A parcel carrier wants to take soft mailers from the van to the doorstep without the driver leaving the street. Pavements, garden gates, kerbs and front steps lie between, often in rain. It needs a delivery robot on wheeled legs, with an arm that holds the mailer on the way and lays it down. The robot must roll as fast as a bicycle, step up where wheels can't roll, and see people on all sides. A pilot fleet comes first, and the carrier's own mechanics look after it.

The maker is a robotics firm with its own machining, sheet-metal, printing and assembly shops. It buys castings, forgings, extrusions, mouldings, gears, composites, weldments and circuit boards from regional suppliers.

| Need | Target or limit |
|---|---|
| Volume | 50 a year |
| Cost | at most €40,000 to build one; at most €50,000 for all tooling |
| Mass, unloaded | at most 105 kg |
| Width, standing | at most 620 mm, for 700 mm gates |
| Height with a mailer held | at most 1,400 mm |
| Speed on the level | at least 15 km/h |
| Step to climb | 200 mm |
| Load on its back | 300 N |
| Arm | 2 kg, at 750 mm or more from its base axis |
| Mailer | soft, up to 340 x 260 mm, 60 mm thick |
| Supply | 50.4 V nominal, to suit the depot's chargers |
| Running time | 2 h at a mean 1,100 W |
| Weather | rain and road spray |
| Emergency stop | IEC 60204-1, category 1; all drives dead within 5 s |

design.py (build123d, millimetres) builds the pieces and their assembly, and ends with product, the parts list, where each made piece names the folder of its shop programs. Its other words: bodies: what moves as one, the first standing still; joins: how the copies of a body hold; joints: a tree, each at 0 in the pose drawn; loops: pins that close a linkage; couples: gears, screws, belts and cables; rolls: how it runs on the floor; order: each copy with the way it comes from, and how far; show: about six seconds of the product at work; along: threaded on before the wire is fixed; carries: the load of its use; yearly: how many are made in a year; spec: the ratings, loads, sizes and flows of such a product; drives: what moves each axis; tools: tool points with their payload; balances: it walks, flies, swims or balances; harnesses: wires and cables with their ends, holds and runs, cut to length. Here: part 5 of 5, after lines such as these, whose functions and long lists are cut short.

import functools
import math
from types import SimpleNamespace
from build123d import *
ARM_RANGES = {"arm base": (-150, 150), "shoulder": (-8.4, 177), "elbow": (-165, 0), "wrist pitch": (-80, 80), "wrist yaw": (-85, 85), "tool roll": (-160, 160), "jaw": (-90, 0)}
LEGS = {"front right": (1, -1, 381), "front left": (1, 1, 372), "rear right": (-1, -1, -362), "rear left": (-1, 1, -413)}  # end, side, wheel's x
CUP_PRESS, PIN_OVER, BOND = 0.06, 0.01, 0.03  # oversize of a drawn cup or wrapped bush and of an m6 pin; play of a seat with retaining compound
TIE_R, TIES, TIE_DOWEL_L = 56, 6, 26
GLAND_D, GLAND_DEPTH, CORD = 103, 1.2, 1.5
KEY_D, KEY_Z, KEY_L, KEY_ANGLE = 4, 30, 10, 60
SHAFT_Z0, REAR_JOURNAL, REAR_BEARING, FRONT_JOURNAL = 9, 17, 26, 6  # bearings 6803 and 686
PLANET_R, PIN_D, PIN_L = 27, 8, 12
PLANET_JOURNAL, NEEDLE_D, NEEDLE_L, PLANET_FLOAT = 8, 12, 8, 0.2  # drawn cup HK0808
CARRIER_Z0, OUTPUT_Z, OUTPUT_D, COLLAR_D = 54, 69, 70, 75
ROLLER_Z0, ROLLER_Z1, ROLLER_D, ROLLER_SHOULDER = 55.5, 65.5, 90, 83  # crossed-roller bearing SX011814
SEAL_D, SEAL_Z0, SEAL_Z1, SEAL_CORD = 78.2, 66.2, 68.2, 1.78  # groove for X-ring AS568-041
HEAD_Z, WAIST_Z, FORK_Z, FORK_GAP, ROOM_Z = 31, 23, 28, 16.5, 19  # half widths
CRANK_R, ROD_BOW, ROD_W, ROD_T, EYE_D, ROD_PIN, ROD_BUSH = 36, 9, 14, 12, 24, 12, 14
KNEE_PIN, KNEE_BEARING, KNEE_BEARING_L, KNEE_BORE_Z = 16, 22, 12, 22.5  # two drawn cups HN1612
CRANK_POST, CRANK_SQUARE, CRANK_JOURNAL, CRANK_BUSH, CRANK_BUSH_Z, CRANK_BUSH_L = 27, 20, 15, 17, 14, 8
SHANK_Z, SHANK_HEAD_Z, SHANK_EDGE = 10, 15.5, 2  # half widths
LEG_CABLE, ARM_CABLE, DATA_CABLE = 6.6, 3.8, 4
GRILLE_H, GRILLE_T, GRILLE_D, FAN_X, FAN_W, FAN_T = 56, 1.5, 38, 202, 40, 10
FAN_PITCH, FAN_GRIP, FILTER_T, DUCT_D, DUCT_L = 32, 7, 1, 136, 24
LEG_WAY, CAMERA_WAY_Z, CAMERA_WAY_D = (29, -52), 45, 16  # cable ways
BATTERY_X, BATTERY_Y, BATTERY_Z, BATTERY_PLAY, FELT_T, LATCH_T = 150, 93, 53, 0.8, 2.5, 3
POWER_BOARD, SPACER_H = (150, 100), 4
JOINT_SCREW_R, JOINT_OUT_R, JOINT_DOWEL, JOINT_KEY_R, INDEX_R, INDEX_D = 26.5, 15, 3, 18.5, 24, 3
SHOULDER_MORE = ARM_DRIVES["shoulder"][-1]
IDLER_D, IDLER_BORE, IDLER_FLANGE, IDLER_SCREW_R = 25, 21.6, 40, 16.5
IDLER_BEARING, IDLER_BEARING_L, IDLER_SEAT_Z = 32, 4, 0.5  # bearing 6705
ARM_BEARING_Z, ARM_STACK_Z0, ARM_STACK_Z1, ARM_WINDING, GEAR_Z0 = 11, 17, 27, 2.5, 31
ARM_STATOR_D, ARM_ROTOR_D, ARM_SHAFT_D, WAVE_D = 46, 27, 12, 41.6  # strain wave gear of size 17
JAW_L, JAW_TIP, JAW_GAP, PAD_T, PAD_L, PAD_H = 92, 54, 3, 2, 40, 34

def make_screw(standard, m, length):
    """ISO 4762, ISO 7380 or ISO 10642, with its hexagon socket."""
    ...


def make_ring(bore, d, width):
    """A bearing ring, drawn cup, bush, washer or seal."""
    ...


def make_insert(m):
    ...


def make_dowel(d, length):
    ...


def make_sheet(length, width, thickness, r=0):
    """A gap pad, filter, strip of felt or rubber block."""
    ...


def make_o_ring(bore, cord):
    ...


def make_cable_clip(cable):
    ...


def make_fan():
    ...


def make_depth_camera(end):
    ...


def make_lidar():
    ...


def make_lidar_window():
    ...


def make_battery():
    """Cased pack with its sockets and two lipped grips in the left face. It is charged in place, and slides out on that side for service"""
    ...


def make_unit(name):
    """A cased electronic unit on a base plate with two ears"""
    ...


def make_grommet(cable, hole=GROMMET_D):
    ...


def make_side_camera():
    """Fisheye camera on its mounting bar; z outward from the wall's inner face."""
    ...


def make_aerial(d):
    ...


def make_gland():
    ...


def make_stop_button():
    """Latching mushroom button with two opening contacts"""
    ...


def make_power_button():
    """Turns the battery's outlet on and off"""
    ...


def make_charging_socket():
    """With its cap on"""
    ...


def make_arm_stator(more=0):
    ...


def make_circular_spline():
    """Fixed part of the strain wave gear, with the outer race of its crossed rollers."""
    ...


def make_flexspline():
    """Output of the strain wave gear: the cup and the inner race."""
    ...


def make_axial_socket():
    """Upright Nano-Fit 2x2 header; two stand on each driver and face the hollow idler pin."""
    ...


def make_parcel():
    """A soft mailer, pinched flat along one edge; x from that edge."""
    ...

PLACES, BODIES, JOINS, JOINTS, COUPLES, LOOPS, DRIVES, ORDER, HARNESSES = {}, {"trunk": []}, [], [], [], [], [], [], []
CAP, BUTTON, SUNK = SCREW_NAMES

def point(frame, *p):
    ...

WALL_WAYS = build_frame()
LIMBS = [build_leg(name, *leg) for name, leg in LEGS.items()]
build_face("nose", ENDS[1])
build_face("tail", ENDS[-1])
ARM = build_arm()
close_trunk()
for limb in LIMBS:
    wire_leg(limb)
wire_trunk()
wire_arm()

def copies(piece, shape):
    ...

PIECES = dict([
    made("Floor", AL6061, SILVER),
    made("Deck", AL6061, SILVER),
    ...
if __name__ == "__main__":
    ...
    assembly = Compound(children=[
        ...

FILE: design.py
        *copies("Bearing 6803 outer ring", make_ring(20, REAR_BEARING, 5)),  # Bearing 6803 outer ring
        *copies("Bearing 6803 inner ring", make_ring(REAR_JOURNAL, 19.9, 5)),  # Bearing 6803 inner ring
        *copies("Bearing 686 outer ring", make_ring(8.3, 13, 5)),  # Bearing 686 outer ring
        *copies("Bearing 686 inner ring", make_ring(6, 8.2, 5)),  # Bearing 686 inner ring
        *copies("Bearing 688 outer ring", make_ring(10.7, 16, 5)),  # Bearing 688 outer ring
        *copies("Bearing 688 inner ring", make_ring(8, 10.6, 5)),  # Bearing 688 inner ring
        *copies("Bearing 6705 outer ring", make_ring(28.1, IDLER_BEARING, IDLER_BEARING_L)),  # Bearing 6705 outer ring
        *copies("Bearing 6705 inner ring", make_ring(IDLER_D, 28, IDLER_BEARING_L)),  # Bearing 6705 inner ring
        *copies("Crossed roller outer ring", make_ring(80.1, ROLLER_D, 10)),  # Crossed roller outer ring
        *copies("Crossed roller inner ring", make_ring(OUTPUT_D, 80, 10)),  # Crossed roller inner ring
        *copies("Output seal", make_ring(COLLAR_D, SEAL_D, SEAL_CORD)),  # Output seal
        *copies("Cover O-ring", make_o_ring(99, CORD)),  # Cover O-ring
        *copies("Output pin", make_dowel(PIN_D + PIN_OVER, PIN_L)),  # Output pin
        *copies("Crank pin", make_dowel(ROD_PIN + PIN_OVER, 24)),  # Crank pin
        *copies("Lever pin", make_dowel(ROD_PIN + PIN_OVER, 30)),  # Lever pin
        *copies("Dowel 3x8", make_dowel(JOINT_DOWEL, 8)),  # Dowel 3x8
        *copies("Dowel 3x12", make_dowel(JOINT_DOWEL, 12)),  # Dowel 3x12
        *copies("Dowel 4x10", make_dowel(KEY_D, KEY_L)),  # Dowel 4x10
        *copies("Dowel 4x26", make_dowel(KEY_D, TIE_DOWEL_L)),  # Dowel 4x26
        *copies("Insert M3", make_insert(3)),  # Insert M3
        *copies("Insert M4", make_insert(4)),  # Insert M4
        *copies("Planet bearing", make_ring(PLANET_JOURNAL + 0.02, NEEDLE_D + CUP_PRESS, NEEDLE_L)),  # Planet bearing
        *copies("Rod bush", make_ring(ROD_PIN + 0.05, ROD_BUSH + CUP_PRESS, ROD_T)),  # Rod bush
        *copies("Crank bush", make_ring(CRANK_JOURNAL + 0.05, CRANK_BUSH + CUP_PRESS, CRANK_BUSH_L)),  # Crank bush
        *copies("Knee bearing", make_ring(KNEE_PIN + 0.01, KNEE_BEARING + CUP_PRESS, KNEE_BEARING_L)),  # Knee bearing
        *copies("Thrust washer", make_ring(KNEE_PIN + 0.2, 30, FORK_GAP - SHANK_HEAD_Z - 0.05)),  # Thrust washer
        *copies("Leg cable clip", make_cable_clip(LEG_CABLE)),  # Leg cable clip
        *copies("Arm cable clip", make_cable_clip(ARM_CABLE)),  # Arm cable clip
        *copies("Grommet", make_grommet(LEG_CABLE)),  # Grommet
        *copies("Small grommet", make_grommet(DATA_CABLE)),  # Small grommet
        *copies("Camera grommet", make_grommet(3, CAMERA_WAY_D)),  # Camera grommet
        *copies("Fan", make_fan()),  # Fan
        *copies("Fan filter", make_sheet(FAN_W, FAN_W, FILTER_T, 4)),  # Fan filter
        *copies("Runner felt", make_sheet(10, 180, FELT_T)),  # Runner felt
        *copies("Battery", make_battery()),  # Battery
        *copies("Board spacer", make_ring(3.2, 6, SPACER_H)),  # Board spacer
        *copies("Base computer", make_unit("Base computer")),  # Base computer
        *copies("Inertial unit", make_unit("Inertial unit")),  # Inertial unit
        *copies("Graphics computer", make_unit("Graphics computer")),  # Graphics computer
        *copies("Network switch", make_unit("Network switch")),  # Network switch
        *copies("Modem", make_unit("Modem")),  # Modem
        *copies("Converter", make_unit("Converter")),  # Converter
        *copies("Brake chopper", make_unit("Brake chopper")),  # Brake chopper
        *copies("Nose camera", make_depth_camera("nose")),  # Nose camera
        *copies("Tail camera", make_depth_camera("tail")),  # Tail camera
        *copies("Lidar base", make_lidar()),  # Lidar base
        *copies("Lidar window", make_lidar_window()),  # Lidar window
        *copies("Side camera", make_side_camera()),  # Side camera
        *copies("Mobile aerial", make_aerial(20)),  # Mobile aerial
        *copies("Wi-Fi aerial", make_aerial(12)),  # Wi-Fi aerial
        *copies("Cable gland", make_gland()),  # Cable gland
        *copies("Stop button", make_stop_button()),  # Stop button
        *copies("Power button", make_power_button()),  # Power button
        *copies("Charging socket", make_charging_socket()),  # Charging socket
        *copies("Button nut", make_ring(16, 22, 4)),  # Button nut
        *copies("Arm stator", make_arm_stator()),  # Arm stator
        *copies("Arm rotor", make_ring(ARM_SHAFT_D, ARM_ROTOR_D, ARM_STACK_Z1 - ARM_STACK_Z0)),  # Arm rotor
        *copies("Shoulder stator", make_arm_stator(SHOULDER_MORE)),  # Shoulder stator
        *copies("Shoulder rotor", make_ring(ARM_SHAFT_D, ARM_ROTOR_D, ARM_STACK_Z1 - ARM_STACK_Z0 + SHOULDER_MORE)),  # Shoulder rotor
        *copies("Circular spline 60", make_circular_spline()),  # Circular spline 60
        *copies("Flexspline 60", make_flexspline()),  # Flexspline 60
        *copies("Wave generator 60", make_ring(8, WAVE_D, 7)),  # Wave generator 60
        *copies("Circular spline 100", make_circular_spline()),  # Circular spline 100
        *copies("Flexspline 100", make_flexspline()),  # Flexspline 100
        *copies("Wave generator 100", make_ring(8, WAVE_D, 7)),  # Wave generator 100
        *copies("Axial socket", make_axial_socket()),  # Axial socket
        *copies("Parcel", make_parcel()),  # Parcel
        *copies("Countersunk screw M3x6", make_screw(SUNK, 3, 6)),  # Countersunk screw M3x6
        *copies("Countersunk screw M3x16", make_screw(SUNK, 3, 16)),  # Countersunk screw M3x16
        *copies("Countersunk screw M6x16", make_screw(SUNK, 6, 16)),  # Countersunk screw M6x16
        *copies("Cap screw M2x6", make_screw(CAP, 2, 6)),  # Cap screw M2x6
        *copies("Cap screw M2.5x5", make_screw(CAP, 2.5, 5)),  # Cap screw M2.5x5
        *copies("Cap screw M2.5x10", make_screw(CAP, 2.5, 10)),  # Cap screw M2.5x10
        *copies("Cap screw M3x6", make_screw(CAP, 3, 6)),  # Cap screw M3x6
        *copies("Cap screw M3x8", make_screw(CAP, 3, 8)),  # Cap screw M3x8
        *copies("Cap screw M3x10", make_screw(CAP, 3, 10)),  # Cap screw M3x10
        *copies("Cap screw M3x12", make_screw(CAP, 3, 12)),  # Cap screw M3x12
        *copies("Cap screw M4x10", make_screw(CAP, 4, 10)),  # Cap screw M4x10
        *copies("Cap screw M4x12", make_screw(CAP, 4, 12)),  # Cap screw M4x12
        *copies("Cap screw M4x20", make_screw(CAP, 4, 20)),  # Cap screw M4x20
        *copies("Cap screw M4x25", make_screw(CAP, 4, 25)),  # Cap screw M4x25
        *copies("Cap screw M4x35", make_screw(CAP, 4, 35)),  # Cap screw M4x35
        *copies("Cap screw M4x65", make_screw(CAP, 4, 65)),  # Cap screw M4x65
        *copies("Cap screw M4x70", make_screw(CAP, 4, 70)),  # Cap screw M4x70
        *copies("Cap screw M5x16", make_screw(CAP, 5, 16)),  # Cap screw M5x16
        *copies("Cap screw M5x20", make_screw(CAP, 5, 20)),  # Cap screw M5x20
        *copies("Cap screw M5x35", make_screw(CAP, 5, 35)),  # Cap screw M5x35
        *copies("Cap screw M6x16", make_screw(CAP, 6, 16)),  # Cap screw M6x16
        *copies("Cap screw M6x20", make_screw(CAP, 6, 20)),  # Cap screw M6x20
        *copies("Cap screw M6x30", make_screw(CAP, 6, 30)),  # Cap screw M6x30
        *copies("Cap screw M6x40", make_screw(CAP, 6, 40)),  # Cap screw M6x40
        *copies("Button screw M2.5x6", make_screw(BUTTON, 2.5, 6)),  # Button screw M2.5x6
        *copies("Button screw M3x5", make_screw(BUTTON, 3, 5)),  # Button screw M3x5
        *copies("Button screw M3x6", make_screw(BUTTON, 3, 6)),  # Button screw M3x6
        *copies("Button screw M3x8 black", make_screw(BUTTON, 3, 8)),  # Button screw M3x8 black
        *copies("Button screw M3x8", make_screw(BUTTON, 3, 8)),  # Button screw M3x8
        *copies("Button screw M3x10", make_screw(BUTTON, 3, 10)),  # Button screw M3x10
        *copies("Button screw M3x12", make_screw(BUTTON, 3, 12)),  # Button screw M3x12
        *copies("Button screw M3x16", make_screw(BUTTON, 3, 16)),  # Button screw M3x16
        *copies("Button screw M4x12", make_screw(BUTTON, 4, 12)),  # Button screw M4x12
        *copies("Button screw M4x16", make_screw(BUTTON, 4, 16)),  # Button screw M4x16
        *copies("Button screw M4x20", make_screw(BUTTON, 4, 20)),  # Button screw M4x20
        *copies("Button screw M5x16", make_screw(BUTTON, 5, 16)),  # Button screw M5x16
        *copies("Button screw M6x10", make_screw(BUTTON, 6, 10)),  # Button screw M6x10
    ])


def all_legs(pitch, knee):
    return {f"{name} {joint}": angle for name in LEGS for joint, angle in (("pitch", pitch), ("knee", knee))}


product = {
    "name": "Wheeled-leg delivery robot with arm",
    "yearly": 50,
    "pieces": PIECES,
    "bodies": BODIES,
    "joins": JOINS,
    "joints": JOINTS,
    "loops": LOOPS,
    "couples": COUPLES,
    "drives": DRIVES,
    "tools": [{"on": "Gripper body-1", "at": point(ARM.gripper, JAW_L - PAD_L / 2, 0, 0), "payload_kg": 2}],
    "balances": True,
    "rolls": {"along": [1, 0, 0], "wheels": [[leg.wheel_body, leg.tyre] for leg in LIMBS]},
    "carries": [{"on": ["Enclosure lid-1"], "newtons": 300}],
    "order": ORDER,
    "harnesses": HARNESSES,
    "show": [
        {"move": {"roll": 400}, "seconds": 1.5},
        {"move": all_legs(20, -40) | {"shoulder": 100, "elbow": -45, "wrist pitch": -45}, "seconds": 1.5},
        {"move": {"arm base": -35, "wrist yaw": 30, "tool roll": 90} | {f"{name} roll": 6 for name in LEGS}, "seconds": 1.2},
        {"move": {"jaw": -60}, "seconds": 0.6},
        {"move": all_legs(0, 0) | dict.fromkeys([*ARM_RANGES, *(f"{name} roll" for name in LEGS)], 0), "seconds": 1.5},
    ],
    "spec": {"grams": 95000, "size": [None, 550, 1160], "volts": 50.4, "watts": 1100, "run_hours": 2},
}
